**Kick-off: lobby greeter**

Hotels that run check-in kiosks want a warmer welcome than a screen. We will build them a white, legless companion robot with two antennae, a head that turns and nods, and two flipper arms, fixed on top of the kiosk. It notices a guest, shows feeling in its eyes, listens, talks and waves. A button also wakes it. It carries no payload.

- **Volume and cost:** 100 a year. Aim for a works cost of 3,000 euros, with at most 10,000 euros of tooling in all.
- **Kiosk:** the frame has eight M5 threads, 69 and 150 mm either side of the centre, in two rows 278 mm apart.
- **Sign:** each hotel clamps its sign to two upright posts behind the robot, 28.6 mm in diameter and 110 mm apart. They reach at least 500 mm above the robot's base.
- **Room above the frame, arms moving:** 750 mm wide, 560 mm deep, 700 mm high.
- **Mass:** under 10 kg, so that one fitter can lift it.
- **Head:** turns at least 40 degrees each way at 60 degrees/s; bows at least 15 and looks up at least 5 degrees at 45 degrees/s.
- **Arms:** swing at least 80 degrees forward and 35 back at 90 degrees/s; lift sideways at least 50 degrees at 60 degrees/s.
- **Guests:** they will pull at it. A hand's 50 N in any direction on flipper, antenna, head, button or post top must break nothing. At least 11 mm must stay free between the head's underside and the torso at every angle.
- **Supply:** a flat EN 50075 mains plug into the kiosk's socket; the robot itself runs on 12 V and draws at most 96 W.
- **Duty:** all day, indoors, and quiet enough for conversation.
- **Service:** one technician opens it on site with hand tools.

## Design

**The guest is the load, not the greeting**

Moving the robot takes little. The head weighs about 0.66 kg; if its centre of mass lies 20 mm off the nod axis, it asks 0.66 × 9.81 × 0.02 = 0.13 N m. An arm with its shaft weighs about 0.21 kg; even if all of it were centred 0.1 m out, it would ask 0.21 N m.

A guest asks far more. 50 N near a flipper's tip, 207 mm from the shoulder, is 10.4 N m. The same hand on an antenna, 509 mm above the torso's tip, bends the whole robot. So drives are sized for motion and structure for the hand, and something between them must yield.

**A skeleton inside a skin**

Load-bearing shells would save parts, but they would carry the antenna's moment through the seams that a technician opens. I put a frame inside instead and let the torso shells be covers.

The spine is 6.35 mm 6061-T6 plate, bolted to a folded steel upright. Just above the upright the antenna load gives 50 × 413 = 20.7 N m. If only the upright's 60 mm of width works, that is 6 × 20,700 / (60 × 6.35²) = 51 MPa, where the plate yields at 276. This leaves room for a 72 × 30 mm window, which helps the mass. A 4.76 mm deck on top carries neck and shoulders.

The sign posts are 28.6 mm tube, 570 mm long. 50 N at the top makes 28.5 N m, or 42 MPa in the 1.2 mm wall, whose steel yields at 235. They stand 40 mm behind the pedestal's rear edge, so a brace runs forward from each along the mounting plate. Under the pedestal's lid two folded beams take these moments to the eight kiosk screws.

**How long an arm may be**

The shoulder centres are 275 mm apart. The arm lifts to 60 degrees, with a hard stop at 64. A 260 mm flipper would then span 751 mm and miss the width limit. At 219 mm the span is 678 mm at the stops, and the guest's lever is shorter too.

**Letting the guest win**

A drive that holds 10.4 N m would be far stronger than moving the arm needs, and would push a guest just as hard. A small 1.5 N m servo joined rigidly to the arm would have its gears forced at seven times stall.

So every axis has a slip clutch: a split spring-steel clip gripping a bronze drum on the servo's spline. Pan, nod and swing should slip at about 2.2 N m, above what their servos give. The lift slips at about 0.33 N m. Beyond that the joint turns until it meets a hard stop.

At the swing stop, a 4 mm hardened pin meets a post about 22 mm from the axis: 10.4 / 0.022 = 470 N. With 5 mm of overhang the pin sees about 375 MPa; hardened, it yields well above 1,000. The post is part of the shoulder housing, which sees an estimated peak of 45 MPa beside it. Printed nylon breaks at 48 and bears only 42 across its layers, so the housing is milled from 6061-T6, which yields at 276.

**Servos that carry no weight**

A push on the antenna bends the neck by about 50 × 0.25 = 12.5 N m, which is no load for a servo shaft. Each axis therefore has its own bearings.

- **Pan:** two 6805 bearings, 20 mm apart, carry a hollow turntable. A servo directly below would block the bore that the leads need, so it sits beside and drives through 1:1 acetal gears. Bringing 1.1 kg at about 80 mm radius to 60 degrees/s in 0.1 s takes 0.07 N m, against 0.5 rated.
- **Nod:** bearings on both sides of a steel yoke; 0.13 N m against 0.5.
- **Swing:** a hollow aluminium shaft in a 6902 and a 6901 bearing; 0.21 N m against 0.5. On its stop the outer bearing sees an estimated 1,000 N against a static rating of 2,250.
- **Lift:** a micro servo inside the shaft's head turns a forked 7075-T6 lever. The lever's 10 × 5 mm tongue carries 50 × 191 = 9.6 N m, or 230 MPa, at its root. At the inner screw hole up to 50 × 163 = 8.2 N m on 6.9 mm of width makes 283 MPa; the alloy yields at about 500. Only flipper and lever hang on this axis, and their weight asks an estimated 0.07 N m against 0.18 rated.

Nod and swing use Oldham couplings that accept 0.5 mm of offset, so a servo need not line up exactly with its bearings.

**Fingers under the chin and at the shoulder**

The torso's top is dished, and the nod axis is set high above it. The bow's stop comes only 1 degree past its limit, where other axes have 4, because every degree costs room under the chin. At the shoulder a curved shutter turns with the lever and keeps its slot closed.

**Shells for a hundred a year**

The head and torso need seven large shells. The tooling budget would leave about 1,400 euros for each mould, which buys none of this size. The shells are therefore printed in tough resin, sanded and painted. Smaller and harder-worked pieces, such as the flippers and head carrier, are printed in PA12; the shoulder housings are milled. The frame is laser-cut sheet and plate with simple folds. The visor is smoked polycarbonate, formed over one simple tool.

Screws into resin get bonded brass inserts; most of those into nylon form their own thread.

**Power, heat and leads**

A bought 12 V, 8 A adapter keeps mains out of the robot. Six stalled servos draw 8 A at 7.4 V, or 59 W. Logic takes up to 20 W. At 90 % conversion that is 88 W.

The microphones share the body with the computer, so there is no fan. The processor lies on a thermal pad against the spine, which spreads its heat.

Leads to the head run through the turntable's 12 mm bore and the hollow nod pivot. Each lift lead runs through its shoulder shaft. Their plugs are small enough to pass, so head and arms are built and tried as units.

**Building it and opening it**

The pedestal is screwed to the kiosk, then the mounting plate with upright and posts, then the spine with its boards. The deck follows with both arms, then the head and its shells. The chest is plugged in while it stands 140 mm off. The rear shell comes last.

For service, six capped M3 screws free the back, and six more, reached from behind, free the chest. Sockets and stop switch sit on a panel low on the back.

**Check against the brief**

- **Width, depth, height:** met; 678, 499 and 618 mm of 750, 560 and 700, over stops, plate and post caps.
- **Kiosk screws and posts:** met; eight M5 at 69 and 150 mm from the centre, in rows 278 mm apart; 28.6 mm posts 110 mm apart, whose tops are 573 mm above the pedestal.
- **Mass:** met on estimate at 7.53 kg. A tally by piece comes nearer 8.6 kg; the first unit is to be weighed.
- **Angles:** met; pan 45 each way, bow 20, up 6, swing 90 and 40, lift 60 degrees.
- **Speeds:** set in the controller; to be tested.
- **Greeting:** presence sensor, camera, light-up eyes, microphones, speaker and wake button are in the model; how well they serve a guest is to be tested.
- **50 N:** met for a single pull by calculation in spine, post tubes, lever, swing pin, shoulder bearings and shoulder housing. The housing's estimated peak of 45 MPa is about a sixth of the 276 at which it yields. It is to be tested before release, as is the rest of the load path, from antennae, head shells and button to neck, deck and pedestal. For repeated pulls, fatigue at the lever's inner screw hole must still be worked out, with the notch that the 283 MPa leaves out.
- **Room under the chin:** an estimated 12 mm with the head forced to its stops; to be measured. Safety is not met at the slot round the neck, which is open to fingers and closes at its ends. Before release the slot must be closed to fingers at every angle, still leave the 11 mm under the chin, and pass a trial with a test finger. Still to be worked out is a cover that follows the nod in the little room between chin and yoke, and doesn't pinch at its own edges. The model doesn't have it.
- **Supply:** flat EN 50075 plug and 12 V met. The 88 of 96 W isn't sure: below 82.5 % conversion the limit is broken, so the converters' efficiency must be measured with all servos stalled.
- **Noise, all-day heat and wear:** to be tested.
- **Service:** met with hand tools, but the rear shell must be lifted 30 mm and taken out sideways past the braces.
- **Cost:** not costed. Printed shells, laser-cut frame, shared left and right parts and bought servos serve it; the milled shoulder housings add to it. Before release, all pieces and labour must be priced against the 3,000 euros, and the visor's tool and the broaches for the clutch drums' splines against the 10,000.

Other trade-offs: clutch friction varies, so each large clutch is run in and must slip between 1.8 and 2.6 N m on a gauge. Whether the servo gears bear 2.6 N m from outside is to be tested. After a slip an axis must find its zero again at a stop. Arms may sink without power. Robot and posts sway by a few millimetres under a full push, which is to be measured.

design.py (build123d, millimetres) builds the pieces and their assembly, and ends with product, the parts list, where each made piece names the folder of its shop programs. Its other words: bodies: what moves as one, the first standing still; joins: how the copies of a body hold; joints: a tree, each at 0 in the pose drawn; stops: copies that meet at the end of a range; couples: gears, screws, belts and cables; followers: pushed along until they touch; cables: drawn only; order: each copy with the way it comes from, and how far; show: about six seconds of the product at work; stands: false if it is held, hung or bolted down; mounted: what a wall, door or bench holds; yearly: how many are made in a year; spec: the ratings, loads, sizes and flows of such a product; drives: what moves each axis; tools: tool points with their payload; tolerances: datums, sizes and fits that matter, by piece. Part 1 of 5:

FILE: design.py
"""Lobby greeter: a legless robot with a nodding, turning head and two flippers, on the top of a kiosk."""

import functools
import math

from build123d import *


# ---------------------------------------------------------------- pose, degrees
PAN_POSE = -3
NOD_POSE = 9
SWING_POSE = {1: 42, -1: -19}           # by side, 1 is the viewer's right; forward is positive
LIFT_POSE = {1: 35, -1: 36}
PAN_LIMIT = 45
NOD_DOWN, NOD_UP = 11, 15               # free at every angle of pan
SWING_BACK, SWING_FORWARD = 40, 90
LIFT_LIMIT = 60
HAND = 50                               # newtons with which a guest may push or pull
OVERRUN = 4                             # every axis has hard stops this far beyond its limits
BOW_OVERRUN = 1                         # but the bowing head meets its stop while a finger still has 12 under the chin

# ---------------------------------------------------------------- stock, fits and fasteners
THIN, PLATE = 1.52, 3.04                # sheet gauges; each is bent on a radius of its thickness
DECK_T, SPINE_T = 4.76, 6.35            # aluminium plate
WALL = 2.5                              # shells
ROOT = 1.2                              # bosses and lips start this far under the skin
LIP_OUT, LIP_IN, LIP_LAP = 2.8, 4.5, 3  # lips between shells
SEAM = 0.3
BOND = 0.1                              # glue line
LEAD_IN, BORE_EDGE = 0.4, 0.3
EDGE_BREAK = 0.3                        # brushed on the cut edges of sheets too large to be tumbled
PRESS, SLIP = 0.03, 0.06                # interference of a bronze bush; clearance of a pilot or journal
SQUEEZE = 0.4                           # oversize of rubber plugs
BEARING_GRIP, PIN_GRIP = 0.03, 0.02     # undersize of a bearing's seat in plastic, and of a pin's hole in aluminium
END_PLAY = 0.3                          # along a shoulder shaft and along the tilt axis
CLEAR = {2: 2.4, 2.2: 2.5, 2.9: 3.3, 3: 3.4, 4: 4.5, 5: 5.5}
CLOSE = {3: 3.1}                        # for screws that drive a gear or flipper, or hold a clutch drum
PILOT = {2.2: 1.8, 2.9: 2.4}            # for thread-forming screws, which go into nylon only
TAP_DRILL = {3: 2.5}
INSERT_D, INSERT_L, INSERT_DEPTH = 4, 5.7, 6.5      # every screw into resin has a bonded M3 brass insert
HOT_INSERT_L, HOT_INSERT_DEPTH = 4, 5.6             # heat-set in the flipper
CAP_HEAD = {3: (5.5, 3), 5: (8.5, 5)}   # ISO 4762
BUTTON_HEAD = (5.7, 1.65)               # ISO 7380 M3
PAN_HEAD = {2.2: (4.2, 1.8), 2.9: (5.5, 2.4)}
CLINCH = (6.4, 8.7, 2)                  # M5 nut: hole, body, height
STANDOFF_D, STANDOFF_L = 4.2, 10
BOSS_D, SMALL_BOSS_D = 8, 6
WELL_D, WELL_FLOOR, WELL_BOSS_D = 7, 3, 12          # screw wells of the rear shells
CAP_L, CAP_FLANGE, CAP_TAB = 4, (9, 1), (4, 1.5, 5) # the wells' caps sit on a ledge and are pulled by a tab
CAP_Y, HEAD_CAP_Y = (53, 48, 47), (87, 80)          # those ledges
BOARD_T = 1.6

# ---------------------------------------------------------------- stand; y as the robot's, z from the tips of the kiosk's screws
PEDESTAL_W, PEDESTAL_FRONT, PEDESTAL_BACK = 346, -100, 160      # its corners are folded square
PEDESTAL_H = 50
HOVER = 8                               # torso tip above the pedestal
PLATE_W, PLATE_FRONT, PLATE_BACK, PLATE_R = 204, 41, 280, 26
PLATE_NOTCH, PLATE_NOTCH_R = (76, 14), 6            # in the front edge
PLATE_BOLTS = [(s * x, y) for x, y in ((76, 72), (61, 146)) for s in (1, -1)]
SPARE_HOLES = [(s * 76, 126) for s in (1, -1)]
PLATE_WINDOWS, PLATE_WINDOW_R = {165: (58, 62), 246: (168, 46)}, 12     # width and length at each y
FEED_AT, FEED_D, FEED_GROMMET = (0, 112), 25, (19, 30, 2.5)     # cable hole; its grommet's bore, outside and lips
LID_WINDOW_Y, LID_WINDOW = 106, (80, 50, 10)        # under that hole, in the pedestal's top: width, length, corner
TUBE_D, TUBE_WALL = 28.575, 1.2
TUBE_L = 570
TUBES = [(s * 55, 200) for s in (1, -1)]
VENT_D = 6                              # drains under the tubes
BRACE_FRONT, BRACE_BACK, BRACE_TOE, BRACE_H = 58, 206, 20, 62           # a brace inside each tube, and a tie between the two
BEAM_X, BEAM_W = 69, 38                 # two channels under the pedestal's top carry the plate's bolts to the feet
BEAM_DEPTH, BEAM_KNEE, BEAM_NOSE = 20, 60, 12       # ahead of the knee their legs taper
BEAM_SLOT_Y, BEAM_SLOT = (-54, 20), (64, 18)        # their webs are welded along these slots
PEDESTAL_FOOT, KIOSK_SCREW_X = 18, (BEAM_X, 150)    # front and rear skirt end in feet, which eight M5 hold down on the kiosk's frame
KIOSK_SCREW_L = 10
KIOSK_Z = KIOSK_SCREW_L - THIN          # the top of that frame
ADAPTER_AT, ADAPTER = (0, 0), (140, 60, 35)         # the mains adapter is strapped under the pedestal's top, between the beams
SKIRT_VENTS, SKIRT_VENT = [(y, 28) for y in range(-75, 136, 15)], (27, 11)      # y and z of its air slots in both side skirts
STRAP_W, STRAP_FOOT, STUD_L = 40, 16, 10
FOAM_T, FOAM_GAP = 3, 2.1               # pad in the strap, as cut and as squeezed
DC_PLUG, CORD_D = (9, 22), 5
CORD_AT, CORD_HOLE = (-20, 29), 16      # x and z where the mains cord leaves at the back
CORD_SLOT = 7                           # open through skirt and foot: the cord is laid in with its plugs on
MAINS_PLUG, MAINS_PINS, MAINS_PLUG_Y = (35.3, 38, 13.7), (4, 19, 18.6), 212     # EN 50075 flat plug; its pins' diameter, length and pitch

# ---------------------------------------------------------------- torso; z from its tip
EGG = [(0, 0), (23, 5), (45, 20), (70, 50), (95, 100), (109, 150), (117, 210), (120, 260), (121.5, 295), (121.5, 315), (119, 330), (113, 345)]  # half width, z
EGG_DEPTH = 0.8                         # depth over width
ROOF = {                                # chest facet, ridge and dish under the head: y, z at each x; the dish keeps a finger's room
    0: [(-101, 140), (-89, 200), (-80, 240), (-66, 273), (-50, 294.5), (-37, 301.5), (-20, 304), (25, 306.5), (70, 308.5), (120, 318)],
    58: [(-98, 140), (-86, 200), (-77, 241), (-62, 275), (-46, 293), (-32, 296.5), (-14, 298.5), (28, 304), (71, 312), (120, 325)],
    96: [(-92, 140), (-80, 200), (-71, 243), (-56, 277), (-39, 297), (-23, 302), (-4, 303.5), (36, 309), (76, 322), (120, 336)],
    128: [(-86, 140), (-74, 200), (-64, 246), (-49, 285), (-28, 319), (-12, 334), (10, 339), (48, 343), (85, 353), (120, 365)],
}
CREASE_R = 5
LIP_BREAK = (72, 116)                   # the rear shell has no lip over the shoulders' bearings and stop pins
FLANK = [(0, 110), (14, 122), (27, 158), (33, 200), (30, 234), (18, 252), (0, 257)]     # recess behind each flipper: half width, z
FLANK_DEPTH = 0.8
COLLAR, COLLAR_FULL = (60.5, 62), 2.7   # half width and depth of the collar's plan, and its exponent
COLLAR_LEAN = 50                        # in front its seam leans forward, nearly square to the chest facet
PANEL_TOP_Z, PANEL_TOP_R = 224.5, 35.5
PANEL_CORNER, PANEL_CORNER_R = (53.5, 123.5), 5
PANEL_HEM = [(75, 111), (112, 100)]
LEDGE_IN, LEDGE_OUT = 2.5, 4            # ledge under the panel's edge
PANEL_LUGS = [(33, 178, -70), (62, 103, -40)]   # x, z and the y where the panel's boss ends
LUG_T = 3
DISC_Z, DISC_D = 222.5, 59
BAR_PROUD, BAR_EDGE_R = 1.5, 0.9
INLAY_FLANGE, INLAY_T = 2, 1.6          # flanges behind disc and bars
BUTTON_Z, BUTTON_BAR = 144, (65, 20.5, 7)       # width, height, corner
BUTTON_D, BUTTON_RING_D, BUTTON_FACE_Y, BUTTON_SEAT_Y = 12, 20, -89.5, -78
BUTTON_FLANGE, BUTTON_STEM_D, BUTTON_TRAVEL = (15, 2), 5, 1.3
BUTTON_SKIRT = (13.5, 10.5, 2)          # outside, inside, roof; it lands on the board before the switch bottoms
MIDDLE_BAR = [(43, 104.5), (48.5, 95), (44, 90)]        # right-hand corners, from the top down
LOWER_BAR = [(46, 66.5), (35, 52.5)]
SENSOR_Z, SENSOR_D, SENSOR_L, SENSOR_Y = 98, 6.5, 12, -76
MICS, MIC_SLOT = [(s * 50, 264) for s in (1, -1)], (1.5, 4.5)
MIC_D, MIC_L, BOOT_D, BOOT_L, MIC_Y = 6, 3, 8.5, 4, -61
FRAME_SCREWS = [(s * x, z) for x, z in ((94, 236), (86, 160), (56, 79)) for s in (1, -1)]       # chest to spine, from behind
BACK_SCREWS = [(s * x, z) for x, z in ((94, 249), (82, 138), (63, 90)) for s in (1, -1)]        # rear shell to spine
VENTS = [(s * x, z) for x, zs in ((40, range(250, 283, 8)), (24, range(68, 90, 7))) for z in zs for s in (1, -1)]   # outlets and inlets
VENT_SLOT = (40, 3)

# ---------------------------------------------------------------- frame
SPINE_Y = 21
SPINE_BACK = SPINE_Y + SPINE_T
DECK_Z = 261.5
DECK_TOP = DECK_Z + DECK_T
SPINE = [(32, 34), (66, 76), (95, 156), (103, 232), (103, DECK_Z)]      # right-hand edge
SPINE_NOTCH = (28, 18)                  # for the pan housing
SPINE_WINDOW_Z, SPINE_WINDOW = 158, (72, 30, 10)    # lightens it, below the processor: width, height, corner
TENON_X, TENON = 57, (12, 4.5)          # two stand on the spine and locate the deck
SPINE_BOLTS = [(s * 11, z) for z in (45, 82) for s in (1, -1)]
SPINE_WAYS = [(70, 210), (-70, 210), (70, 178), (-19, 121)]
GROMMET, SMALL_GROMMET = (22, 18, 27, 1.5), (10, 7, 13, 1.5)    # hole, bore, outside, lips
GUSSET_X, GUSSET_FRONT, GUSSET_FOOT, GUSSET_END = 44, -30, 223, 10
GUSSET_TOP_SCREWS, GUSSET_BACK_SCREWS = (-22, 4), (231, 251)            # y and z
GUSSET_TAP, GUSSET_DRILL = 8, 10
UPRIGHT_W, UPRIGHT_Z, UPRIGHT_DEPTH, UPRIGHT_FOOT = 60, (30, 96), 23, (58, 87)
LEG_SLOT_TOP = 60
DECK = [(92, -42), (106.5, -26), (106.5, 30), (80, 57), (44, 66)]       # right-hand edge
DECK_WAYS = [(82, -31), (-82, -31)]
COLLAR_POSTS, COLLAR_POST_D = [(34, -31), (-18, -36), (-40, 33)], 11
PORT_Z, PORT_W, PORT_H, PORT_Y, PORT_FOOT = 122, 84, 48, 62, 18         # connector panel
PORT_WINDOW = (76, 42, 5)
PORT_SCREWS = [(s * 54, PORT_Z + z) for z in (-13, 13) for s in (1, -1)]
NETWORK_AT, USB_AT, JACK_AT, STOP_AT = (18, 131), (18, 111), (-19, 111), (-19, 131)
NETWORK_BODY, USB_BODY, SOCKET_PITCH, SOCKET_L = (17, 15), (15, 8), 28, 20      # RJ45 and USB-A panel sockets
JACK_D, STOP_HOLE = 8, (19.2, 12.9)

# ---------------------------------------------------------------- boards and speaker
MOTION_Z, MOTION_BOARD, MOTION_PITCH = 176, (110, 76), (102, 68)
COMPUTER_Z, COMPUTER, COMPUTER_PITCH = 190, (100, 70), (92, 62)
CHIP, CHIP_AT, THERMAL_PAD_T = (24, 2.4), (0, 9), 1.5           # the processor lies under the board and is cooled by the spine
RJ45_Y, RJ45_JACK, RJ45_PLUG = -16, (18, 16, 13), (11.7, 6.6, 14, 25)   # 8P8C plug: width, height, length in and out of the jack
INLINE_AT, INLINE = (91, 204), (8, 8, 24)                       # the speaker's plug pair, on the spine's back
AUDIO_AT, AUDIO_BOARD, AUDIO_PITCH = (36, 116), (64, 34), (56, 26)
LIGHT_Y, LIGHT_BOARD, LIGHT_PITCH = -62, (100, 40), 90
KEY_Y, KEY_Z, KEY_BOARD = -40, 104, (64, 104)
KEY_SCREWS = [(s * x, z) for x, z in ((14, 123), (24, 78)) for s in (1, -1)]
TACT, TACT_TRAVEL = (6, 3.5, 3.5, 5), 1.5       # switch: body width and height, plunger, overall height
SPEAKER_Z, SPEAKER_Y, SPEAKER_W, SPEAKER_PITCH, SPEAKER_D = 205, 80, 52, 42, 46
SPEAKER_FLANGE, SPEAKER_DEPTH = 2, 20
GASKET_T, GASKET_GAP = 1, 0.8           # as cut, and as squeezed
BOX_DEPTH, BOX_WALL, BOX_FLANGE = 22, 1.6, 2.6
POWER_PINS = (3.96, 1.7)                # pitch and hole
RIBBON_PLUG = (30, 5, 2)                # 24-way flat cable socket
# Headers with their plugs: piece, series, ways, amperes and size. The last three pass the bores of the joints.
# The stop plug's middle way is empty, so that it closes no circuit on a power header, nor a power plug on its header.
PLUG_KINDS = {"VH2": ("Power plug", "JST VH", 2, 10, (7.9, 8.5, 16)), "VH3": ("Stop plug", "JST VH", 3, 10, (11.8, 8.5, 16)),
              "XH2": ("Two-way plug", "JST XH", 2, 3, (7.5, 5.8, 10)), "XH3": ("Three-way plug", "JST XH", 3, 3, (10, 5.8, 10)),
              "XH5": ("Five-way plug", "JST XH", 5, 3, (15, 5.8, 10)), "PH3": ("Neck plug", "JST PH", 3, 2, (7.9, 4.5, 8)),
              "PB3": ("Arm plug", "Molex PicoBlade", 3, 2, (5.5, 3.2, 5.5)), "PB4": ("Signal plug", "Molex PicoBlade", 4, 2, (6.8, 3.2, 5.5))}
# Plugs by board: reference, kind, place, turn, and 1 on the parts' side or -1 on the back.
MOTION_PLUGS = {"J1": ("VH2", (-43, -31), 0, 1), "J2": ("VH3", (-20, -31), 0, 1),
                **{f"J{3 + k}": (kind, (15 * k - 37.5, 32), 0, 1) for k, kind in enumerate(("PB3", "XH3", "PH3", "XH3", "XH3", "PB3"))},
                "J9": ("XH3", (50, -12), 90, 1), "J10": ("XH2", (50, 13), 90, 1), "J11": ("XH5", (32, -32), 0, 1), "J12": ("VH2", (49.5, 1), 90, 1)}
AUDIO_PLUGS = {"J1": ("XH5", (14, 12), 0, 1), "J2": ("XH2", (27, 0), 90, 1), "J3": ("XH2", (-4, 12), 0, 1), "J4": ("XH2", (-16, 12), 0, 1)}
LIGHT_PLUGS = {"J1": ("XH2", (33, -13), 0, -1)}
KEY_PLUGS = {"J1": ("XH5", (19, 44), 0, -1), "J2": ("XH3", (-20, 8), 0, -1)}
COMPUTER_PLUGS = {"power": ("VH2", (-44, 12), 90, 1), "link": ("XH3", (-45, -1), 90, 1), "audio": ("XH5", (-45, -16), 90, 1),
                  "service": ("PB4", (-30, -12), 0, 1), "camera": ("PB4", (45, 6), 90, 1), "eyes": ("PB4", (45, 22), 90, 1)}

# ---------------------------------------------------------------- servos; z along the shaft, 0 where the coupling or gear sits
SERVO_W, SERVO_NEAR, SERVO_FAR = 20, -10, 30
SERVO_TOP, SERVO_LUG, SERVO_LUG_T, SERVO_BOTTOM = -5, -15, 2.5, -41
SERVO_HOLES = [(x, y) for x in (-14.75, 34.75) for y in (-5, 5)]
SERVO_MID = (SERVO_NEAR + SERVO_FAR) / 2
SERVO_WINDOW = (40.4, 20.4)
SERVO_SPLINE, SPLINE_END, SPLINE_TAP = (5.9, 5.4, 25), -1, 5    # the 25T spline of standard servos: outside, root, teeth; its end is tapped M3
# Slip clutch of pan, tilt and swings: a drum screwed on the spline, and a split spring clip on it.
# The coupling or gear is loose on the drum's journal, under a washer, and has a lug or pin in the clip's fork.
BIG_DRUM_D, BIG_DRUM_FLANGE, BIG_DRUM_Z, BROACH_RELIEF = 10, (13, 1), SERVO_TOP + SEAM, (6.2, 0.8)
JOURNAL_D, JOURNAL_END_PLAY, JOURNAL_WASHER = 6, 0.1, (3.2, 9, 0.8)     # ISO 7093 M3: bore, outside, thickness
BIG_CLIP_D, BIG_CLIP_T, BIG_CLIP_SPLIT, BIG_CLIP_FORK = 17.5, 3.42, 3.5, (11, 12)       # the fork's width and reach
BIG_CLIP_Z = BIG_DRUM_Z + BIG_DRUM_FLANGE[1]
DRIVE_LUG_W, DRIVE_LUG_L, DRIVE_LUG_INSIDE = 4, 3.5, 18.5
GEAR_PIN, GEAR_PIN_R = (DRIVE_LUG_W, 10), 11
# Oldham couplings: a hub with two dogs on the servo's clutch, a floating disc, and across the dogs a tang of the driven shaft.
COUPLING_D, COUPLING_FLOOR, COUPLING_L = 22, 3, 9.5
COUPLING_WEB, COUPLING_WELL_D = 2.4, 10             # under and round the washer
DOG_W, DOG_INSIDE = 3.5, 15
OLDHAM_D, OLDHAM_T, OLDHAM_FLOAT = 24, 4.5, 0.5     # it takes this offset in any direction
OLDHAM_Z = COUPLING_L - OLDHAM_T
TANG_W, TANG_END, TANG_ROOT = 4, 5.5, 10            # end and root from the coupling's seat
MICRO_W, MICRO_TAIL, MICRO_BOTTOM, MICRO_TOP = 12, -17, -13, 10.5       # lift servo, about the ball's centre
MICRO_SPLINE = (3.9, 3.1, 15)           # the 15T spline of micro servos: outside, root, teeth
# Slip clutch of the lift: a drum that slides on the spline, and a split spring clip on it whose fork drives a pin in the lever.
DRUM_D, DRUM_L, DRUM_Y = 9, 2.5, 10.7
CLUTCH_GRIP = 0.09                      # every drum spreads its clip by this; dry, a lift slips at about 0.33 N m, the other axes at about 2.2
CLUTCH_D, CLUTCH_T, CLUTCH_SPLIT = 13, 1.9, 2
CLUTCH_FORK, CLUTCH_SLOT = (7.2, 9.5), 2.6          # width and reach; the slot between its prongs
DRIVE_PIN, DRIVE_PIN_R, DRIVE_PIN_Y = (2.5, 5), 8.5, 11

# ---------------------------------------------------------------- bearings: bore, outside, width, flange, its width, inner ring
F6801, F6802, F6805 = (12, 21, 5, 23, 1.1, 14.9), (15, 24, 5, 26, 1.1, 17.9), (25, 37, 7, 40, 1.5, 28.8)
F6901, F6902 = (12, 24, 6, 26.5, 1.5, 15.8), (15, 28, 7, 30.5, 1.5, 19.2)       # static ratings 1.45 and 2.25 kN
CLIP_12, CLIP_25 = (11.5, 15, 1, 1.1), (23.9, 29, 1.2, 1.3)     # DIN 471: groove, outside, thickness, groove's width

# ---------------------------------------------------------------- neck; z from the deck's top
PAN_BODY_D, PAN_DEPTH, PAN_FLANGE_D, PAN_FLANGE_T, PAN_SCREW_R = 45, 20, 62, 4, 27.5
PAN_TOP, PAN_BOTTOM = PAN_FLANGE_T + F6805[4], -PAN_DEPTH - F6805[4]
MODULE, TEETH, GEAR_W, BACKLASH = 1, 48, 7, 0.13
GEAR_CENTRES, GEAR_D = MODULE * TEETH, MODULE * (TEETH + 2)
GEAR_Z = -DECK_T - SERVO_LUG
GEAR_SEAT_D, GEAR_SCREW_R, DRIVE_GEAR_BORE = 28, 19, JOURNAL_D
TABLE_D, TABLE_T, TABLE_TAIL, TABLE_TAP, TABLE_DRILL = 44, 10, 3.5, 6.5, 8
NECK_D, NECK_BORE, NECK_SPIGOT = 36, 12, (15, 3.5)
YOKE_Z = 336.5                          # from the torso tip, as is TILT_Z
TILT_Z = 363                            # high enough to leave a finger's room under the chin
NECK_TOP = YOKE_Z - DECK_TOP
STOP_PIN, STOP_PIN_Z, STOP_PIN_GRIP, STOP_RING = (4, 16), 31, 7, (41, 52)
YOKE_W, YOKE_DEPTH, YOKE_TALL, YOKE_SHORT = 62, 42, 42, 18
YOKE_PITCH, YOKE_TAP, YOKE_DRILL = (12, 26), 8.5, 11
YOKE_OUT, YOKE_CORNER = YOKE_W / 2 + PLATE, 6
PIVOT_BORE, PIVOT_FLANGE, PIVOT_HUB, PIVOT_SCREW_R = 10, (31, 3), (17.5, 6.4), 12
PIVOT_SPIGOT = (13, 3.5)
SLEEVE_L, SLEEVE_WALL = 8, 0.8          # rubber bushes in the mouths of both cable bores
HUB_ROOM = TANG_ROOT + 0.5              # along the hub from the coupling's seat: the coupling's room, then the bearing
HUB_SEAT = HUB_ROOM + F6801[2]
HUB_L, HUB_FLANGE, HUB_SCREW_R, SHOULDER_D = 28.5, (40, 3), 16.5, 14.6
HUB_PILOT_D, HUB_PILOT_L = 24, 7        # the hub passes the carrier's cheek with its bearing on
BRIDGE_H, BRIDGE_T, BRIDGE_PITCH, BRIDGE_CUP_D = 34, 13, (32, 24), 32   # the tilt housing bridges the servo's nose
TILT_DISC_X = YOKE_W / 2 - SERVO_LUG

# ---------------------------------------------------------------- head; z from its widest section
HEAD_A, HEAD_H = 118, 118.5
HEAD_B = 101.5
CHIN = [(0, -28.5), (30, -27.7), (55, -24.7), (80, -20.6), (100, -17.6), (111, -12.8), (116.5, -7)]     # half width, z
CHIN_DROP = (34.8, 35.8)                # from the tilt axis down to the front and the rear end of the neck's slot
TILT_UP = 8                             # tilt axis above that section
CHIN_SEAM_Z = -4
VISOR_RAKE = 25                         # the visor looks this far upward; its outline lies square to that
VISOR = [(0, 73.5), (22, 74), (42, 75), (60.5, 74.5), (76, 69), (89.5, 57), (98.5, 38), (101.5, 16), (98.5, 0), (89, -12), (73.5, -17.5), (55.5, -16), (36, -10.5), (18, -5.3), (0, -3.3)]
VISOR_UNDER, VISOR_T, VISOR_LAP, VISOR_BEVEL = 1.3, 1.6, 2.5, 0.6
BAFFLE_UNDER, BAFFLE_T = 4.2, 1.6
BAFFLE_FEET = [(66, -68), (-66, -68), (0, -85)]
EYE_AT, EYE_YAW, EYE_PITCH = (53, -60, 61), 30, 32
EYE_RING, EYE_WINDOW_D, EYE_TUBE_D = (63, 54, 2), 61, 67
EYE_LEDGE = 1                           # the least of the mask that stands before a ring and over its board's screws
EYE_BOARD_BACK, EYE_BOARD_D, EYE_SCREW_R = EYE_LEDGE + 6, 74.4, 34.2
CAMERA_AT, CAMERA_PITCH = (0, -91.3, 51.5), 22.5
BEZEL = (15, 12.8, 10.5, 1, 2)          # rim, spigot, bore, rim's and spigot's length
BEZEL_EDGES, WINDOW_T = (0.3, 0.6), 1
CAMERA_BACK, CAMERA_BOARD, CAMERA_HOLES, LENS = 22, 32, 28, (14, 17)    # M12 lens
ANTENNA_AT, ANTENNA_LEAN, ANTENNA_RAKE = (39.5, 12, 111), 20, 7
ANTENNA_FLANGE = (16, 2.5)
ANTENNA = [(5.3, 2.5), (3, 37), (5.8, 45), (5.8, 51), (0, 52)]          # radius, height
ANTENNA_KEY, ANTENNA_PAD = (7, 5.5, 2.5), (13, 6)
CROWN = (124, 38)                       # the wall is as thick as the lip under the antennae
CROWN_SCREWS, CROWN_Y, CROWN_CAP_Y = [(s * 16, 108) for s in (1, -1)], -4, 26   # they hold the two shells shut between the antennae
CROWN_WEB_X, CROWN_WEB_T, CROWN_WEB = 28, 2, [(4, 125), (4, 106), (56, 68), (56, 61), (90, 61), (90, 125)]      # from the crown to the upper screws
CARRIER_Z, CARRIER_T = -4.5, 3          # the carrier, its screws and the eye driver
CARRIER_HALF = TILT_DISC_X + HUB_L
CARRIER = [(10, -91), (72, -72), (74, -62), (90, -42), (90, 10), (CARRIER_HALF, 28), (CARRIER_HALF, 55)]
CARRIER_WELL = 68
CHEEK_T, CHEEK_R = 6.5, 21
STRUT_W, STRUT_Z = 6, 51                # a strut from each cheek props the back wall, where a rib runs across it
BACK_Y, BACK_WALL = 55, [(CARRIER_HALF, CARRIER_Z), (CARRIER_HALF, STRUT_Z), (38, 66)]
BACK_RIB = [(CARRIER_HALF, BACK_Y), (45, 72)]
HEAD_SCREWS = [(s * x, z) for x, z in ((52, 6), (31, 58)) for s in (1, -1)]
FACE_SCREWS, FACE_Y = [(s * 84, 4) for s in (1, -1)], -40
CHIN_SCREWS = [(s * x, y) for x, y in ((60, 39), (14, -37)) for s in (1, -1)]
CABLE_EYES, CABLE_EYE_X, CABLE_EYE_D = [(-20, 19), (16, 22)], -60, 9     # y and z; the harness is tied to them
DRIVER_Z, DRIVER, DRIVER_PITCH, DRIVER_POST = 30, (60, 32), (54, 26), 5

# ---------------------------------------------------------------- arms; about the ball's centre, x outward
BALL_X, BALL_Z, BALL_R = 137.5, 282, 24
BALL_WALL, BALL_GAP, BALL_NECK_X = 2, 2, -23.5
BALL_SCREWS, BALL_SEAT, BALL_PILOT = [(-11, 15.6), (-20.3, -14.4), (11.2, 13.4)], 4, 10
SLOT_W, SLOT_FROM, SLOT_TO, SLOT_R = 11, -22, 68.5, 1.5
SLOT_RAMP = 5                           # each end slopes over this angle, and lifts a fingertip out
SHUTTER_W, SHUTTER_R, SHUTTER_INSIDE, SHUTTER_SADDLE = 15, 21.5, 18.6, 12       # it turns with the lever and keeps the slot shut
SHUTTER_TAIL, SHUTTER_HEAD = -82, (65, 74)          # its ends with the flipper down; the head is bevelled
SHUTTER_WAY, SHUTTER_POCKET, SHUTTER_POCKET_R = (-24, -13.3, -11), (9, 19, -1), 4   # in the cradle: from x, to x, floor; length, width, floor
LEVER_LEAN = 11.5                       # the lever's own frame leans outward by this, along the flipper's root
FORK_IN, FORK_OUT, FORK_EYE_R, FORK_BRIDGE, FORK_ROUND = 13.5, 16.5, 7.2, (11, 15.5), 19.5
FORK_BACK, FORK_FRONT, FORK_CORNER = -9.2, 9, 2.5
TONGUE_W, TONGUE_T, TONGUE_END, TONGUE_ROOT_R, TONGUE_SCREWS = 10, 5, 80, 1.524, (44, 72)
BUSH, BUSH_LEAD_IN, HINGE_SLEEVE_L = (7, 5, 2.5), 0.3, 3.4              # outside, bore, length in the ear
BUSH_FLANGE, HINGE_PLAY = (10, 0.6), 0.05           # the flanges are the hinge's thrust faces
EAR_Y = FORK_OUT + HINGE_PLAY + BUSH_FLANGE[1]
CRADLE_D, CRADLE_BACK, CRADLE_CONE, EAR_D, CRADLE_TIP = 34, -30, (-13.5, -8), 40, 6.5
CRADLE_FLATS, CRADLE_FLATS_END = 25, -14.3
POCKET_PLAY, POCKET_R, CRADLE_GRUB_X = 0.2, 2.5, -11
SWING_PIN, SWING_PIN_X, SWING_PIN_GRIP = (4, 18), -26.5, 9.5
SHAFT_COLLAR_D, SHAFT_SEAT, SHAFT_STEP, SHAFT_SPAN, SHAFT_BORE = 18, -31, -49.5, 25.4, 7
SHAFT_CLIP = SHAFT_SEAT - SHAFT_SPAN
WIRE_D, WIRE_X, WIRE_GAP, LINER_L = 6.8, -44, 9.5, 2.5      # the lift servo's plug passes this cross hole, in the gap between the bearings
SWING_DISC_X = -69
HOUSING_W, HOUSING_FLOOR, HOUSING_WALL, HOUSING_TROUGH_D = 48, -8.5, 8, 28.5
SEAT_WALL, INNER_SEAT_TOP = 3.5, 14.5   # round each bearing; the inner seat is flattened under the shell
BUTTRESS_R = 19                         # the outer seat's crown, from which its flanks run straight down to the posts
POST_X, POST_HEEL, POST_SEAT = (-38, -24.2), -4, 1      # the swing pin ends on two posts, in seats this deep
HOUSING_PEGS, PEG = [(-55, y) for y in (-19, 19)], (4, 2)
HOUSING_SCREWS = [(x, y) for x in (WIRE_X, -68) for y in (-19, 19)]
FLIPPER = [                             # below the centre, x of the seam, half width, outer and inner height
    (10, -5.3, 26.5, 6, 3.6), (25, -2.5, 31.5, 8.8, 4.8), (57, 4, 36.5, 11.5, 5.8), (89, 9, 34.5, 11.7, 6.2), (121, 12, 29.5, 10.2, 5.8),
    (153, 13, 24, 8.2, 4.8), (185, 12, 17.5, 5.7, 3.3), (207, 11, 12, 3.4, 2.2), (216, 10.3, 6.5, 2.1, 1.5), (219, 10, 2, 1.2, 1)]
FLIPPER_FULL, FLIPPER_WALL, FLIPPER_RIM, FLIPPER_ROOM = 2.4, 2, 4, (32, 166)
TONGUE_PAD = (18, 86)                   # the outer half is solid over the lever's tongue
FLIPPER_SCREWS = [(19, 26), (-19, 26), (0, 175)]        # y, below the centre
FLIPPER_SEAT = 1.6


# ================================================================ helpers
def front(y):
    """The plane at y on which a sketch reads x, z; it extrudes toward the viewer."""
    return Plane.XZ.offset(-y)


def at(point, axis):
    """A place whose z runs along axis."""
    return Plane(origin=point, z_dir=axis).location


def both_sides(points):
    """A right-hand edge and its mirror image, as one outline."""
    return [*points, *[(-x, v) for x, v in points[::-1] if x]]


def corners(width, height, z=0):
    return [(s * width / 2, z + t * height / 2) for t in (1, -1) for s in (1, -1)]


def ring_of(radius, count, start=0):
    return [(radius * math.cos(a), radius * math.sin(a)) for a in (math.radians(start + 360 * k / count) for k in range(count))]


YOKE_SCREWS, BRIDGE_SCREWS, BRIDGE_PEGS = corners(*YOKE_PITCH), corners(*BRIDGE_PITCH), corners(BRIDGE_PITCH[0], 0)[:2]
GEAR_HOLES, PIVOT_HOLES, HUB_HOLES, EYE_HOLES = (ring_of(radius, 3, 90) for radius in (GEAR_SCREW_R, PIVOT_SCREW_R, HUB_SCREW_R, EYE_SCREW_R))


def span(x, y, z):
    """A block between the given limits."""
    return Solid.make_box(x[1] - x[0], y[1] - y[0], z[1] - z[0], Plane((x[0], y[0], z[0])))


def rods(plane, points, diameter, length):
    """Round bosses or holes that start on a plane."""
    with BuildPart() as part:
        with BuildSketch(plane):
            with Locations(*points):
                Circle(diameter / 2)
        extrude(amount=length)
    return part.part


def seat(plane, diameter, length):
    """A bore with a lead-in at both mouths."""
    r, c = diameter / 2, LEAD_IN
    return turned([(0, 0), (r + c, 0), (r, c), (r, length - c), (r + c, length), (0, length)]).moved(plane.location)


def insert_holes(plane, points, way=1):
    """Holes for bonded inserts, from a plane along its z or against it."""
    return rods(plane, points, INSERT_D + BOND, way * INSERT_DEPTH)


def blind_holes(plane, points, size, tap, drill):
    """Tapped holes from a plane along its z."""
    return [rods(plane, points, size, tap), rods(plane, points, TAP_DRILL[size], drill)]


def prism(sketch, plane, length):
    with BuildPart() as part:
        with BuildSketch(plane):
            add(sketch)
        extrude(amount=length)
    return part.part


def grown(sketch, by):
    with BuildSketch() as outline:
        add(sketch)
        offset(amount=by)
    return outline.sketch


def turned(profile, plane=Plane.XZ, axis=Axis.Z):
    """The solid of a closed half section."""
    with BuildPart() as part:
        with BuildSketch(plane):
            with BuildLine():
                Polyline(*profile, close=True)
            make_face()
        revolve(axis=axis)
    return part.part


def folded(centre_line, thickness):
    """The section of a bent sheet."""
    with BuildSketch() as section:
        with BuildLine():
            FilletPolyline(*centre_line, radius=1.5 * thickness)
        trace(line_width=thickness)
    return section.sketch


def cut_edges(sheet, thickness):
    """The square edges along a sheet's outline, slots and windows; round holes stay sharp for their studs and nuts."""
    normals = {}
    for face in sheet.faces():
        for edge in face.edges():
            normals.setdefault(edge, []).append(face.normal_at(edge @ 0.5))
    return [e for e, n in normals.items() if abs(n[0].dot(n[-1])) < 0.1 and not e.is_closed and abs(e.length - thickness) > 0.01]


def inward(curve, share, depth):
    """The point at depth to the left of a flat curve."""
    way = curve.tangent_at(share)
    return curve.position_at(share) + Vector(-way.Y, way.X) * depth


def top_of(body, place):
    """The highest point of a body over a place."""
    return max((hit for hit, _ in body.find_intersection_points(Axis(place, (0, 0, 1)))), key=lambda hit: hit.Z)


def oval_body(profile, depth, ratio, shares):
    """Ellipses lofted along a front profile, at depth under it."""
    points = [inward(profile, share, depth) for share in shares]
    return Solid.make_loft([Wire([Edge.make_ellipse(p.X, p.X * ratio, Plane.XY.offset(p.Y))]) for p in points])


# ================================================================ the skin
@functools.cache
def egg(depth=0.0):
    profile = Edge.make_spline([Vector(p) for p in EGG], [Vector(1, 0), Vector(-0.4, 0.9)])
    widest = EGG[-4][0]
    return oval_body(profile, depth, (widest * EGG_DEPTH - depth) / (widest - depth), [0.01 + 0.99 * k / 32 for k in range(33)])


@functools.cache
def torso(depth=0.0):
    """The torso as one solid, at depth under its skin: the egg below its roof."""
    rows = []
    for x in sorted({s * x for x in ROOF for s in (1, -1)}):
        steps = list(range(len(ROOF[0])))
        line = Edge.make_spline([Vector(p) for p in ROOF[abs(x)]], parameters=steps)
        points = [inward(line, line.param_at_point(p), -depth) for p in ROOF[abs(x)]]
        rows.append(Wire([Edge.make_spline([Vector(x, p.X, p.Y) for p in points], parameters=steps)]))
    with BuildPart() as part:
        add(egg(depth))
        add(Solid.extrude(Shell.make_loft(rows).face(), (0, -100, 200)), mode=Mode.SUBTRACT)
        fillet([e for e in part.edges() if e.bounding_box().min.Z > BUTTON_Z], CREASE_R - depth / 2)
    return part.part


@functools.cache
def head(depth=0.0):
    """The head as one solid, at depth under its skin: an elliptic dome on a shallow bowl."""
    dome = [(HEAD_A * math.cos(a), HEAD_H * math.sin(a)) for a in (math.radians(15 * k) for k in range(7))]
    profile = Edge.make_spline([Vector(p) for p in CHIN + dome], [Vector(1, 0), Vector(-1, 0)])
    return oval_body(profile, depth, (HEAD_B - depth) / (HEAD_A - depth), [0.01 + 0.98 * k / 40 for k in range(41)])


def below_skin(body, depth, within):
    """What lies under a depth of a body, within a region."""
    with BuildPart() as part:
        add(within)
        add(body(depth), mode=Mode.INTERSECT)
    return part.part


def layer(body, outer, inner, within):
    """What lies between two depths of a body, within a region."""
    with BuildPart() as part:
        add(within)
        add(body(outer), mode=Mode.INTERSECT)
        add(body(inner), mode=Mode.SUBTRACT)
    return part.part


@functools.cache
def panel_outline():
    corner = Vector(PANEL_CORNER)
    reach = corner - Vector(0, PANEL_TOP_Z)
    touch = math.atan2(reach.Y, reach.X) + math.acos(PANEL_TOP_R / reach.length)
    shoulder = (PANEL_TOP_R * math.cos(touch), PANEL_TOP_Z + PANEL_TOP_R * math.sin(touch))
    with BuildSketch() as outline:
        with BuildLine():
            ThreePointArc(shoulder, (0, PANEL_TOP_Z + PANEL_TOP_R), (-shoulder[0], shoulder[1]))
            for s in (1, -1):
                Line((s * shoulder[0], shoulder[1]), (s * corner.X, corner.Y))
                ThreePointArc(*[(s * x, z) for x, z in (PANEL_CORNER, *PANEL_HEM)])
                Polyline((s * PANEL_HEM[-1][0], PANEL_HEM[-1][1]), (s * PANEL_HEM[-1][0], -20), (0, -20))
        make_face()
        fillet([v for v in outline.vertices() if abs(v.Y - corner.Y) < 0.01], PANEL_CORNER_R)
    return outline.sketch


@functools.cache
def inlay_outlines():
    """Disc, button bar, middle bar and lower bar, seen from the front."""
    with BuildSketch() as disc:
        with Locations((0, DISC_Z)):
            Circle(DISC_D / 2)
    with BuildSketch() as button_bar:
        with Locations((0, BUTTON_Z)):
            RectangleRounded(*BUTTON_BAR)
    bars = []
    for points in (MIDDLE_BAR, LOWER_BAR):
        with BuildSketch() as bar:
            Polygon(*both_sides(points[::-1]), align=None)
            fillet(bar.vertices(), 1.5)
        bars.append(bar.sketch)
    return disc.sketch, button_bar.sketch, *bars


VISOR_PLANE = Plane(origin=(0, 0, 0), x_dir=(1, 0, 0), z_dir=(0, -math.cos(math.radians(VISOR_RAKE)), math.sin(math.radians(VISOR_RAKE))))
CAMERA_PLANE = Plane(origin=CAMERA_AT, x_dir=(1, 0, 0), z_dir=(0, -math.cos(math.radians(CAMERA_PITCH)), math.sin(math.radians(CAMERA_PITCH))))
TONGUE_PLANE = Plane(Rot(0, -LEVER_LEAN, 0) * Pos(FORK_BACK, 0, 0) * Rot(0, 90, 0))     # the lever's back: x down the flipper, z outward


def eye_plane(side):
    return Plane(Pos(side * EYE_AT[0], *EYE_AT[1:]) * Rot(0, 0, side * EYE_YAW) * Rot(90 - EYE_PITCH, 0, 0))


def antenna_plane(side):
    return Plane(Pos(side * ANTENNA_AT[0], *ANTENNA_AT[1:]) * Rot(-ANTENNA_RAKE, side * ANTENNA_LEAN, 0))


@functools.cache
def visor_outline(lap=0.0):
    line = Edge.make_spline([Vector(p) for p in [*VISOR[::-1], *[(-x, v) for x, v in VISOR[1:-1]]]], periodic=True)
    return Face(Wire([Edge.make_spline([inward(line, k / 60, -lap) for k in range(60)], periodic=True)]))


def visor_cone(under, lap=0.0):
    """From the head's centre through the visor's outline at a depth under the skin, so that an edge cut by it stands square to its wall."""
    skin, line, count = VISOR_PLANE.to_local_coords(head(under)), visor_outline(lap).outer_wire(), 60
    rim = [top_of(skin, line @ (k / count)) for k in range(count)]
    return Solid.make_loft([Wire([Edge.make_spline([VISOR_PLANE.from_local_coords(p * depth / p.Z) for p in rim], periodic=True, parameters=list(range(count + 1)))])
                            for depth in (20, 120)], ruled=True)


def flipper_row(below):
    """Seam, half width and heights at that distance below the ball's centre, on a smooth curve through the table."""
    k = max(i for i, row in enumerate(FLIPPER[:-1]) if row[0] <= below)
    rates = [[(v - u) / (b[0] - a[0]) for u, v in zip(a, b)] for a, b in zip(FLIPPER, FLIPPER[1:])]
    slopes = [rates[0], *([2 * p * q / (p + q) if p * q > 0 else 0 for p, q in zip(a, b)] for a, b in zip(rates, rates[1:])), rates[-1]]
    step = FLIPPER[k + 1][0] - FLIPPER[k][0]
    t = (below - FLIPPER[k][0]) / step
    return [(1 - t) ** 2 * ((1 + 2 * t) * a + t * step * p) + t * t * ((3 - 2 * t) * b + (t - 1) * step * q) for a, b, p, q in zip(FLIPPER[k], FLIPPER[k + 1], slopes[k], slopes[k + 1])][1:]


@functools.cache
def flipper_half(side, room=False):
    """The outer (1) or inner (-1) half of a flipper as a solid, or the room in it."""
    first, last = FLIPPER_ROOM if room else (FLIPPER[0][0], FLIPPER[-1][0])
    sections = []
    for k in range(25):
        below = first + (last - first) * (k / 24 if room else math.sin(k / 24 * math.pi / 2))
        x, half, outer, inner = flipper_row(min(below, last))
        high = outer if side > 0 else inner
        x += side * (-1 if room else BOND / 2)
        half, high = (half - FLIPPER_RIM, high + 1 - FLIPPER_WALL) if room else (half, high)
        turns = [math.radians(a) for a in (0, 12, 35, 62, 90, 118, 145, 168, 180)]
        points = [Vector(x + side * high * round(math.sin(a), 9) ** (2 / FLIPPER_FULL), half * math.copysign(abs(round(math.cos(a), 9)) ** (2 / FLIPPER_FULL), math.cos(a)), -below) for a in turns]
        crown = Edge.make_spline(points, parameters=[0, 0.5, 1.5, 3, 5, 7, 8.5, 9.5, 10])
        sections.append(Wire([crown, Edge.make_line(points[-1], points[0])]))
    return Solid.make_loft(sections)


# ================================================================ torso shells
def shoulder_sockets():
    """Room for each ball and its neck."""
    with BuildPart() as part:
        Sphere(BALL_R + BALL_GAP, rotation=(0, 90, 0))
        add(rods(Plane.YZ, [(0, 0)], CRADLE_D + 2 * (BALL_WALL + BALL_GAP), CRADLE_BACK))
    return [part.part.moved(Pos(s * BALL_X, 0, BALL_Z) * Rot(0, 0, 90 - 90 * s)) for s in (1, -1)]


@functools.cache
def flank_recesses():
    """A shallow bed in each flank, in the shape of the flipper that hangs beside it."""
    with BuildPart() as part:
        with BuildSketch(Plane.YZ):
            with BuildLine():
                Spline(*both_sides(FLANK), periodic=True)
            make_face()
        extrude(amount=BALL_X, both=True)
        add(egg(FLANK_DEPTH), mode=Mode.SUBTRACT)
    return part.part


def screw_wells(y, points, ledges):
    """From a floor at y backward: the screw's hole, its well, and the ledge for the cap."""
    return [rods(front(y), points, CLEAR[3], -WELL_FLOOR), rods(front(y + WELL_FLOOR), points, WELL_D, -80),
            *[rods(front(ledges[k // 2]), [p], CAP_FLANGE[0] + 2 * SEAM, -40) for k, p in enumerate(points)]]

@functools.cache
def collar_plan(seam):
    """The collar's outline, as a column that stands on the deck; its front leans about the line where it meets the skin."""
    points = [Vector(*[(half + seam) * v for half, v in zip(COLLAR, p)]) / sum(abs(v) ** COLLAR_FULL for v in p) ** (1 / COLLAR_FULL) for p in ring_of(1, 16, 90)]
    line, count = Edge.make_spline(points, periodic=True), 32
    rim = [top_of(torso(), line @ (k / count)) for k in range(count)]
    leans = [math.tan(math.radians(COLLAR_LEAN)) * min(p.Y / COLLAR[1], 0) ** 3 for p in rim]
    return Solid.make_loft([Wire([Edge.make_spline([Vector(p.X, p.Y + lean * (z - p.Z), z) for p, lean in zip(rim, leans)], periodic=True, parameters=list(range(count + 1)))])
                            for z in (DECK_TOP, YOKE_Z)], ruled=True)


def frame_bosses(points):
    """Long bosses from the front to the spine, each tied to the side wall by a web."""
    with BuildPart() as part:
        add(rods(front(SPINE_Y), points, BOSS_D + 1, 130))
        with BuildSketch(front(-LIP_LAP - 1)):
            with Locations(*[(x + math.copysign(20, x), z) for x, z in points]):
                Rectangle(40, 2)
        extrude(amount=100)
    return part.part


def make_front_shell():
    lugs = [(s * x, z, y) for x, z, y in PANEL_LUGS for s in (1, -1)]
    light_screws = [(s * LIGHT_PITCH / 2, DISC_Z) for s in (1, -1)]
    with BuildPart() as part:
        with BuildSketch(mode=Mode.PRIVATE) as band:
            add(grown(panel_outline(), LEDGE_OUT))
            add(grown(panel_outline(), -LEDGE_IN), mode=Mode.SUBTRACT)
        half = span((-130, 130), (-110, -SEAM / 2), (60, 340))
        with BuildPart(mode=Mode.PRIVATE) as fittings:
            add(prism(band.sketch, front(-LIP_LAP - 2), 110))
            add(torso(LIP_IN), mode=Mode.SUBTRACT)
            add(frame_bosses(FRAME_SCREWS[:4]))
            add(rods(front(LIGHT_Y), light_screws, BOSS_D, 40))
            add(rods(front(MIC_Y), MICS, BOOT_D + 3, 20))
            for x, z, y in lugs:
                # a tab behind the panel's boss, on a riser outside the panel's edge
                out, up = (math.copysign(16, x), 0) if z > BUTTON_Z else (0, 20)
                add(span(sorted((x - math.copysign(5, x), x + out + math.copysign(3 if out else 5, x))), (y, y + LUG_T), (z - 5, z + up + (3 if up else 5))))
                add(span((x + out - 3, x + out + 3), (-100, y + 1), (z + up - 3, z + up + 3)))
        add(below_skin(torso, 0, half))
        add(rods(front(SPINE_Y), FRAME_SCREWS[:4], BOSS_D + 1, SPINE_Y + 1))
        with BuildPart(mode=Mode.SUBTRACT):
            add(below_skin(torso, WALL, half))
            add(fittings.part, mode=Mode.SUBTRACT)
        with BuildPart(mode=Mode.SUBTRACT):
            add(prism(grown(panel_outline(), SEAM), front(1), 120))
            add(torso(LIP_OUT), mode=Mode.SUBTRACT)
        add(collar_plan(SEAM), mode=Mode.SUBTRACT)
        add(shoulder_sockets(), mode=Mode.SUBTRACT)
        add(flank_recesses(), mode=Mode.SUBTRACT)
        with BuildPart(mode=Mode.SUBTRACT):
            add(insert_holes(front(SPINE_Y), FRAME_SCREWS[:4]))
            add(insert_holes(front(LIGHT_Y), light_screws))
            add([rods(front(y), [(x, z)], CLEAR[3], -LUG_T) for x, z, y in lugs])
            add(rods(front(MIC_Y), MICS, BOOT_D, BOOT_L))
            with BuildSketch(front(MIC_Y)):
                with Locations(*MICS):
                    SlotOverall(*MIC_SLOT[::-1], rotation=90)
            extrude(amount=20)
    return part.part


def make_chest_panel():
    lugs = [(s * x, z, y) for x, z, y in PANEL_LUGS for s in (1, -1)]
    with BuildPart() as part:
        add(layer(torso, 0, WALL, prism(panel_outline(), front(-SEAM / 2), 110)))
        with BuildPart():
            add(frame_bosses(FRAME_SCREWS[4:]))
            add([rods(front(y), [(x, z)], BOSS_D, 30) for x, z, y in lugs])
            add(rods(front(KEY_Y), KEY_SCREWS, BOSS_D, 60))
            add(torso(ROOT), mode=Mode.INTERSECT)
        with BuildPart(mode=Mode.SUBTRACT):
            add([prism(grown(outline, SEAM), front(KEY_Y), 60) for outline in inlay_outlines()])
            add(insert_holes(front(SPINE_Y), FRAME_SCREWS[4:]))
            add([insert_holes(front(y), [(x, z)]) for x, z, y in lugs])
            add(insert_holes(front(KEY_Y), KEY_SCREWS))
    return part.part


def inlay(outline, proud):
    """An inlay that follows the skin, with a flange that is bonded behind the panel."""
    with BuildPart() as part:
        add(prism(outline, front(KEY_Y), 60))
        add(egg().moved(Pos(0, -proud, 0)) if proud else torso(), mode=Mode.INTERSECT)
        if proud:
            fillet([e for e in part.edges() if e.bounding_box().max.Y < KEY_Y - 1], BAR_EDGE_R)
        with BuildPart():
            add(prism(grown(outline, INLAY_FLANGE), front(KEY_Y), 60))
            add(torso(WALL + BOND), mode=Mode.INTERSECT)
        add(below_skin(torso, WALL + BOND + INLAY_T, prism(grown(outline, 2 * INLAY_FLANGE), front(KEY_Y), 60)), mode=Mode.SUBTRACT)
    return part.part


def make_chest_disc():
    return inlay(inlay_outlines()[0], 0)


def make_button_bar():
    with BuildPart() as part:
        add(inlay(inlay_outlines()[1], BAR_PROUD))
        add(rods(front(BUTTON_SEAT_Y), [(0, BUTTON_Z)], BUTTON_RING_D, BUTTON_SEAT_Y - BUTTON_FACE_Y))
        with Locations(front(BUTTON_FACE_Y).location * Pos(0, BUTTON_Z)):
            CounterSinkHole(BUTTON_D / 2 + SEAM, BUTTON_D / 2 + 2, depth=20, counter_sink_angle=100)
    return part.part


def make_middle_bar():
    with BuildPart() as part:
        add(inlay(inlay_outlines()[2], BAR_PROUD))
        add(rods(front(SENSOR_Y + 8), [(0, SENSOR_Z)], SENSOR_D + 4, 6))
        add(rods(front(KEY_Y), [(0, SENSOR_Z)], SENSOR_D + SEAM, 60), mode=Mode.SUBTRACT)
    return part.part


def make_lower_bar():
    return inlay(inlay_outlines()[3], BAR_PROUD)


def make_button():
    cap, stem = BUTTON_SEAT_Y - BUTTON_FACE_Y, KEY_Y - TACT[3] - BUTTON_SEAT_Y
    outside, inside, roof = BUTTON_SKIRT
    with BuildPart() as part:
        Cylinder(BUTTON_D / 2, cap, align=(Align.CENTER, Align.CENTER, Align.MIN))
        fillet(part.edges().sort_by(Axis.Z)[-1], 1.2)
        Cylinder(BUTTON_FLANGE[0] / 2, BUTTON_FLANGE[1], align=(Align.CENTER, Align.CENTER, Align.MAX))
        Cylinder(BUTTON_STEM_D / 2, stem, align=(Align.CENTER, Align.CENTER, Align.MAX))
        add(rods(Plane.XY.offset(roof - stem), [(0, 0)], outside, BUTTON_TRAVEL - TACT[3] - roof))
        add(rods(Plane.XY.offset(-stem), [(0, 0)], inside, -TACT[3]), mode=Mode.SUBTRACT)
    return part.part


def lip_zone(back):
    """Along the torso's seam, from the lip's edge back to that y; it is broken over the shoulders."""
    with BuildPart() as part:
        add(span((-130, 130), (-LIP_LAP, back), (-10, 340)))
        add([span(sorted(s * x for x in LIP_BREAK), (-10, 10), (BALL_Z, 340)) for s in (1, -1)], mode=Mode.SUBTRACT)
    return part.part


def make_rear_shell():
    speaker_screws = corners(SPEAKER_PITCH, SPEAKER_PITCH, SPEAKER_Z)
    with BuildPart() as part:
        with BuildPart(mode=Mode.PRIVATE) as fittings:
            add(lip_zone(LIP_LAP + 1))
            add(rods(front(SPINE_BACK), BACK_SCREWS, WELL_BOSS_D, -80))
            with BuildSketch(front(PORT_Y + THIN + 0.5)):
                with Locations((0, PORT_Z)):
                    RectangleRounded(PORT_WINDOW[0] + 4, PORT_WINDOW[1] + 4, PORT_WINDOW[2] + 2)
            extrude(amount=-40)
            with BuildSketch(front(SPEAKER_Y)):
                with Locations((0, SPEAKER_Z)):
                    RectangleRounded(SPEAKER_W, SPEAKER_W, 5)
                    Circle(SPEAKER_D / 2, mode=Mode.SUBTRACT)
            extrude(amount=-20)
        add(below_skin(torso, 0, span((-130, 130), (SEAM / 2, 110), (-10, 340))))
        add(below_skin(torso, LIP_OUT, lip_zone(SEAM / 2)))
        add(below_skin(torso, LIP_IN, lip_zone(LIP_LAP + 1)), mode=Mode.SUBTRACT)
        with BuildPart(mode=Mode.SUBTRACT):
            add(below_skin(torso, WALL, span((-130, 130), (0, 110), (-10, 340))))
            add(fittings.part, mode=Mode.SUBTRACT)
        add(collar_plan(SEAM), mode=Mode.SUBTRACT)
        add(shoulder_sockets(), mode=Mode.SUBTRACT)
        add(flank_recesses(), mode=Mode.SUBTRACT)
        with BuildPart(mode=Mode.SUBTRACT):
            add(screw_wells(SPINE_BACK, BACK_SCREWS, CAP_Y))
            add(insert_holes(front(SPEAKER_Y), speaker_screws, -1))
            with BuildSketch(front(SPINE_BACK)):
                with Locations((0, PORT_Z)):
                    RectangleRounded(*PORT_WINDOW)
                with Locations(*VENTS):
                    SlotOverall(*VENT_SLOT)
                for z in range(-18, 19, 6):
                    with Locations((0, SPEAKER_Z + z)):
                        SlotOverall(2 * math.sqrt((SPEAKER_D / 2 - 2) ** 2 - z * z), VENT_SLOT[1])
            extrude(amount=-80)
            for s in (1, -1):
                add(span(sorted((s * (UPRIGHT_W / 2 + 1), s * (UPRIGHT_W / 2 - PLATE - 1))), (-10, 70), (-10, LEG_SLOT_TOP)))
    return part.part


def make_collar():
    stop = math.radians(PAN_LIMIT + OVERRUN)
    apex = STOP_PIN[0] / 2 / math.sin(stop)
    with BuildPart() as part:
        add(layer(torso, 0, WALL, collar_plan(0)))
        with BuildPart():
            add(rods(Plane.XY.offset(DECK_TOP), COLLAR_POSTS, COLLAR_POST_D, 60))
            with BuildSketch(Plane.XY.offset(DECK_TOP + STOP_PIN_Z - 2.5)):     # the ends of this ring are the pan's hard stops
                Circle(STOP_RING[1] / 2)
                Circle(STOP_RING[0] / 2, mode=Mode.SUBTRACT)
                Polygon((0, apex), *[(s * 40 * math.tan(stop), apex - 40) for s in (-1, 1)], align=None, mode=Mode.SUBTRACT)
            extrude(amount=20)
            add(torso(ROOT), mode=Mode.INTERSECT)
        add(rods(Plane.XY.offset(DECK_Z), [(0, 0)], NECK_D + 2 * BALL_GAP, 80), mode=Mode.SUBTRACT)
        add(insert_holes(Plane.XY.offset(DECK_TOP), COLLAR_POSTS), mode=Mode.SUBTRACT)
    return part.part


def make_speaker_box():
    with BuildPart() as part:
        with BuildSketch():
            RectangleRounded(SPEAKER_W, SPEAKER_W, 5)
        extrude(amount=BOX_FLANGE)
        Cylinder(SPEAKER_D / 2 + BOX_WALL, BOX_DEPTH, align=(Align.CENTER, Align.CENTER, Align.MIN))
        Cylinder(SPEAKER_D / 2, BOX_DEPTH - BOX_WALL, align=(Align.CENTER, Align.CENTER, Align.MIN), mode=Mode.SUBTRACT)
        add(rods(Plane.XY, corners(SPEAKER_PITCH, SPEAKER_PITCH), CLEAR[3], LUG_T), mode=Mode.SUBTRACT)
        add(rods(Plane.YZ, [(0, BOX_DEPTH / 2)], 2.5, SPEAKER_W), mode=Mode.SUBTRACT)
    return part.part


def make_speaker_gasket():
    with BuildPart() as part:
        with BuildSketch():
            RectangleRounded(SPEAKER_W, SPEAKER_W, 5)
            Circle(SPEAKER_D / 2, mode=Mode.SUBTRACT)
            with Locations(*corners(SPEAKER_PITCH, SPEAKER_PITCH)):
                Circle(CLEAR[3] / 2, mode=Mode.SUBTRACT)
        extrude(amount=GASKET_T)
    return part.part


# ================================================================ head
def make_face_shell():
    with BuildPart() as part:
        add(layer(head, 0, WALL, span((-130, 130), (-110, -SEAM / 2), (CHIN_SEAM_Z + SEAM / 2, 130))))
        add(visor_cone(VISOR_BEVEL), mode=Mode.SUBTRACT)
        with BuildPart(mode=Mode.SUBTRACT):     # the visor's rebate
            add(prism(visor_outline(VISOR_LAP + SEAM), VISOR_PLANE.offset(20), 100))
            add(head(VISOR_UNDER - BOND), mode=Mode.INTERSECT)
        with BuildPart():
            add(rods(front(FACE_Y), FACE_SCREWS, BOSS_D, 50))
            with BuildSketch(front(CROWN_Y)):
                with Locations(*[(x, z + BOSS_D) for x, z in CROWN_SCREWS]):
                    SlotCenterToCenter(2 * BOSS_D, BOSS_D, rotation=90)
            extrude(amount=2 * BOSS_D)
            add(head(ROOT), mode=Mode.INTERSECT)
        add([insert_holes(front(FACE_Y), FACE_SCREWS), insert_holes(front(CROWN_Y), CROWN_SCREWS)], mode=Mode.SUBTRACT)
        chamfer(part.faces().sort_by(SortBy.AREA)[-1].inner_wires()[0].edges(), VISOR_BEVEL)
    return part.part


def antenna_key(play):
    with BuildSketch() as key:
        Circle(ANTENNA_KEY[0] / 2 + play)
        Rectangle(ANTENNA_KEY[1] + 2 * play, 2 * ANTENNA_KEY[0], mode=Mode.INTERSECT)
    return key.sketch


def make_rear_head_shell():
    low = CHIN_SEAM_Z + SEAM / 2
    with BuildPart() as part:
        add(below_skin(head, LIP_OUT, span((-130, 130), (-LIP_LAP, SEAM / 2), (1, 130))))
        add([span((-130, 130), (SEAM / 2, LIP_LAP + 1), (1, 130)), span((-CROWN[0] / 2, CROWN[0] / 2), (LIP_LAP + 1, CROWN[1]), (70, 130))])
        add(head(LIP_IN), mode=Mode.SUBTRACT)
        with BuildPart():
            add(span((-130, 130), (SEAM / 2, 110), (low, 130)))
            add(head(WALL), mode=Mode.SUBTRACT)
        with BuildPart():
            add(rods(front(BACK_Y), HEAD_SCREWS, WELL_BOSS_D, -50))
            add(rods(front(CROWN_Y), CROWN_SCREWS, WELL_BOSS_D, -60))
            with BuildSketch(*[Plane.YZ.offset(s * CROWN_WEB_X) for s in (1, -1)]):
                Polygon(*CROWN_WEB, align=None)
            extrude(amount=CROWN_WEB_T / 2, both=True)
        add(head(), mode=Mode.INTERSECT)
        for s in (1, -1):
            add(rods(antenna_plane(s).offset(0.3), [(0, 0)], ANTENNA_PAD[0], -ANTENNA_PAD[1]))
        with BuildPart(mode=Mode.SUBTRACT):
            add(screw_wells(BACK_Y, HEAD_SCREWS, HEAD_CAP_Y))
            add(screw_wells(CROWN_Y, CROWN_SCREWS, [CROWN_CAP_Y]))
            for s in (1, -1):
                add(prism(antenna_key(SEAM), antenna_plane(s).offset(1), -ANTENNA_KEY[2] - 1))
                add(rods(antenna_plane(s), [(0, 0)], CLEAR[2.9], -10))
    return part.part
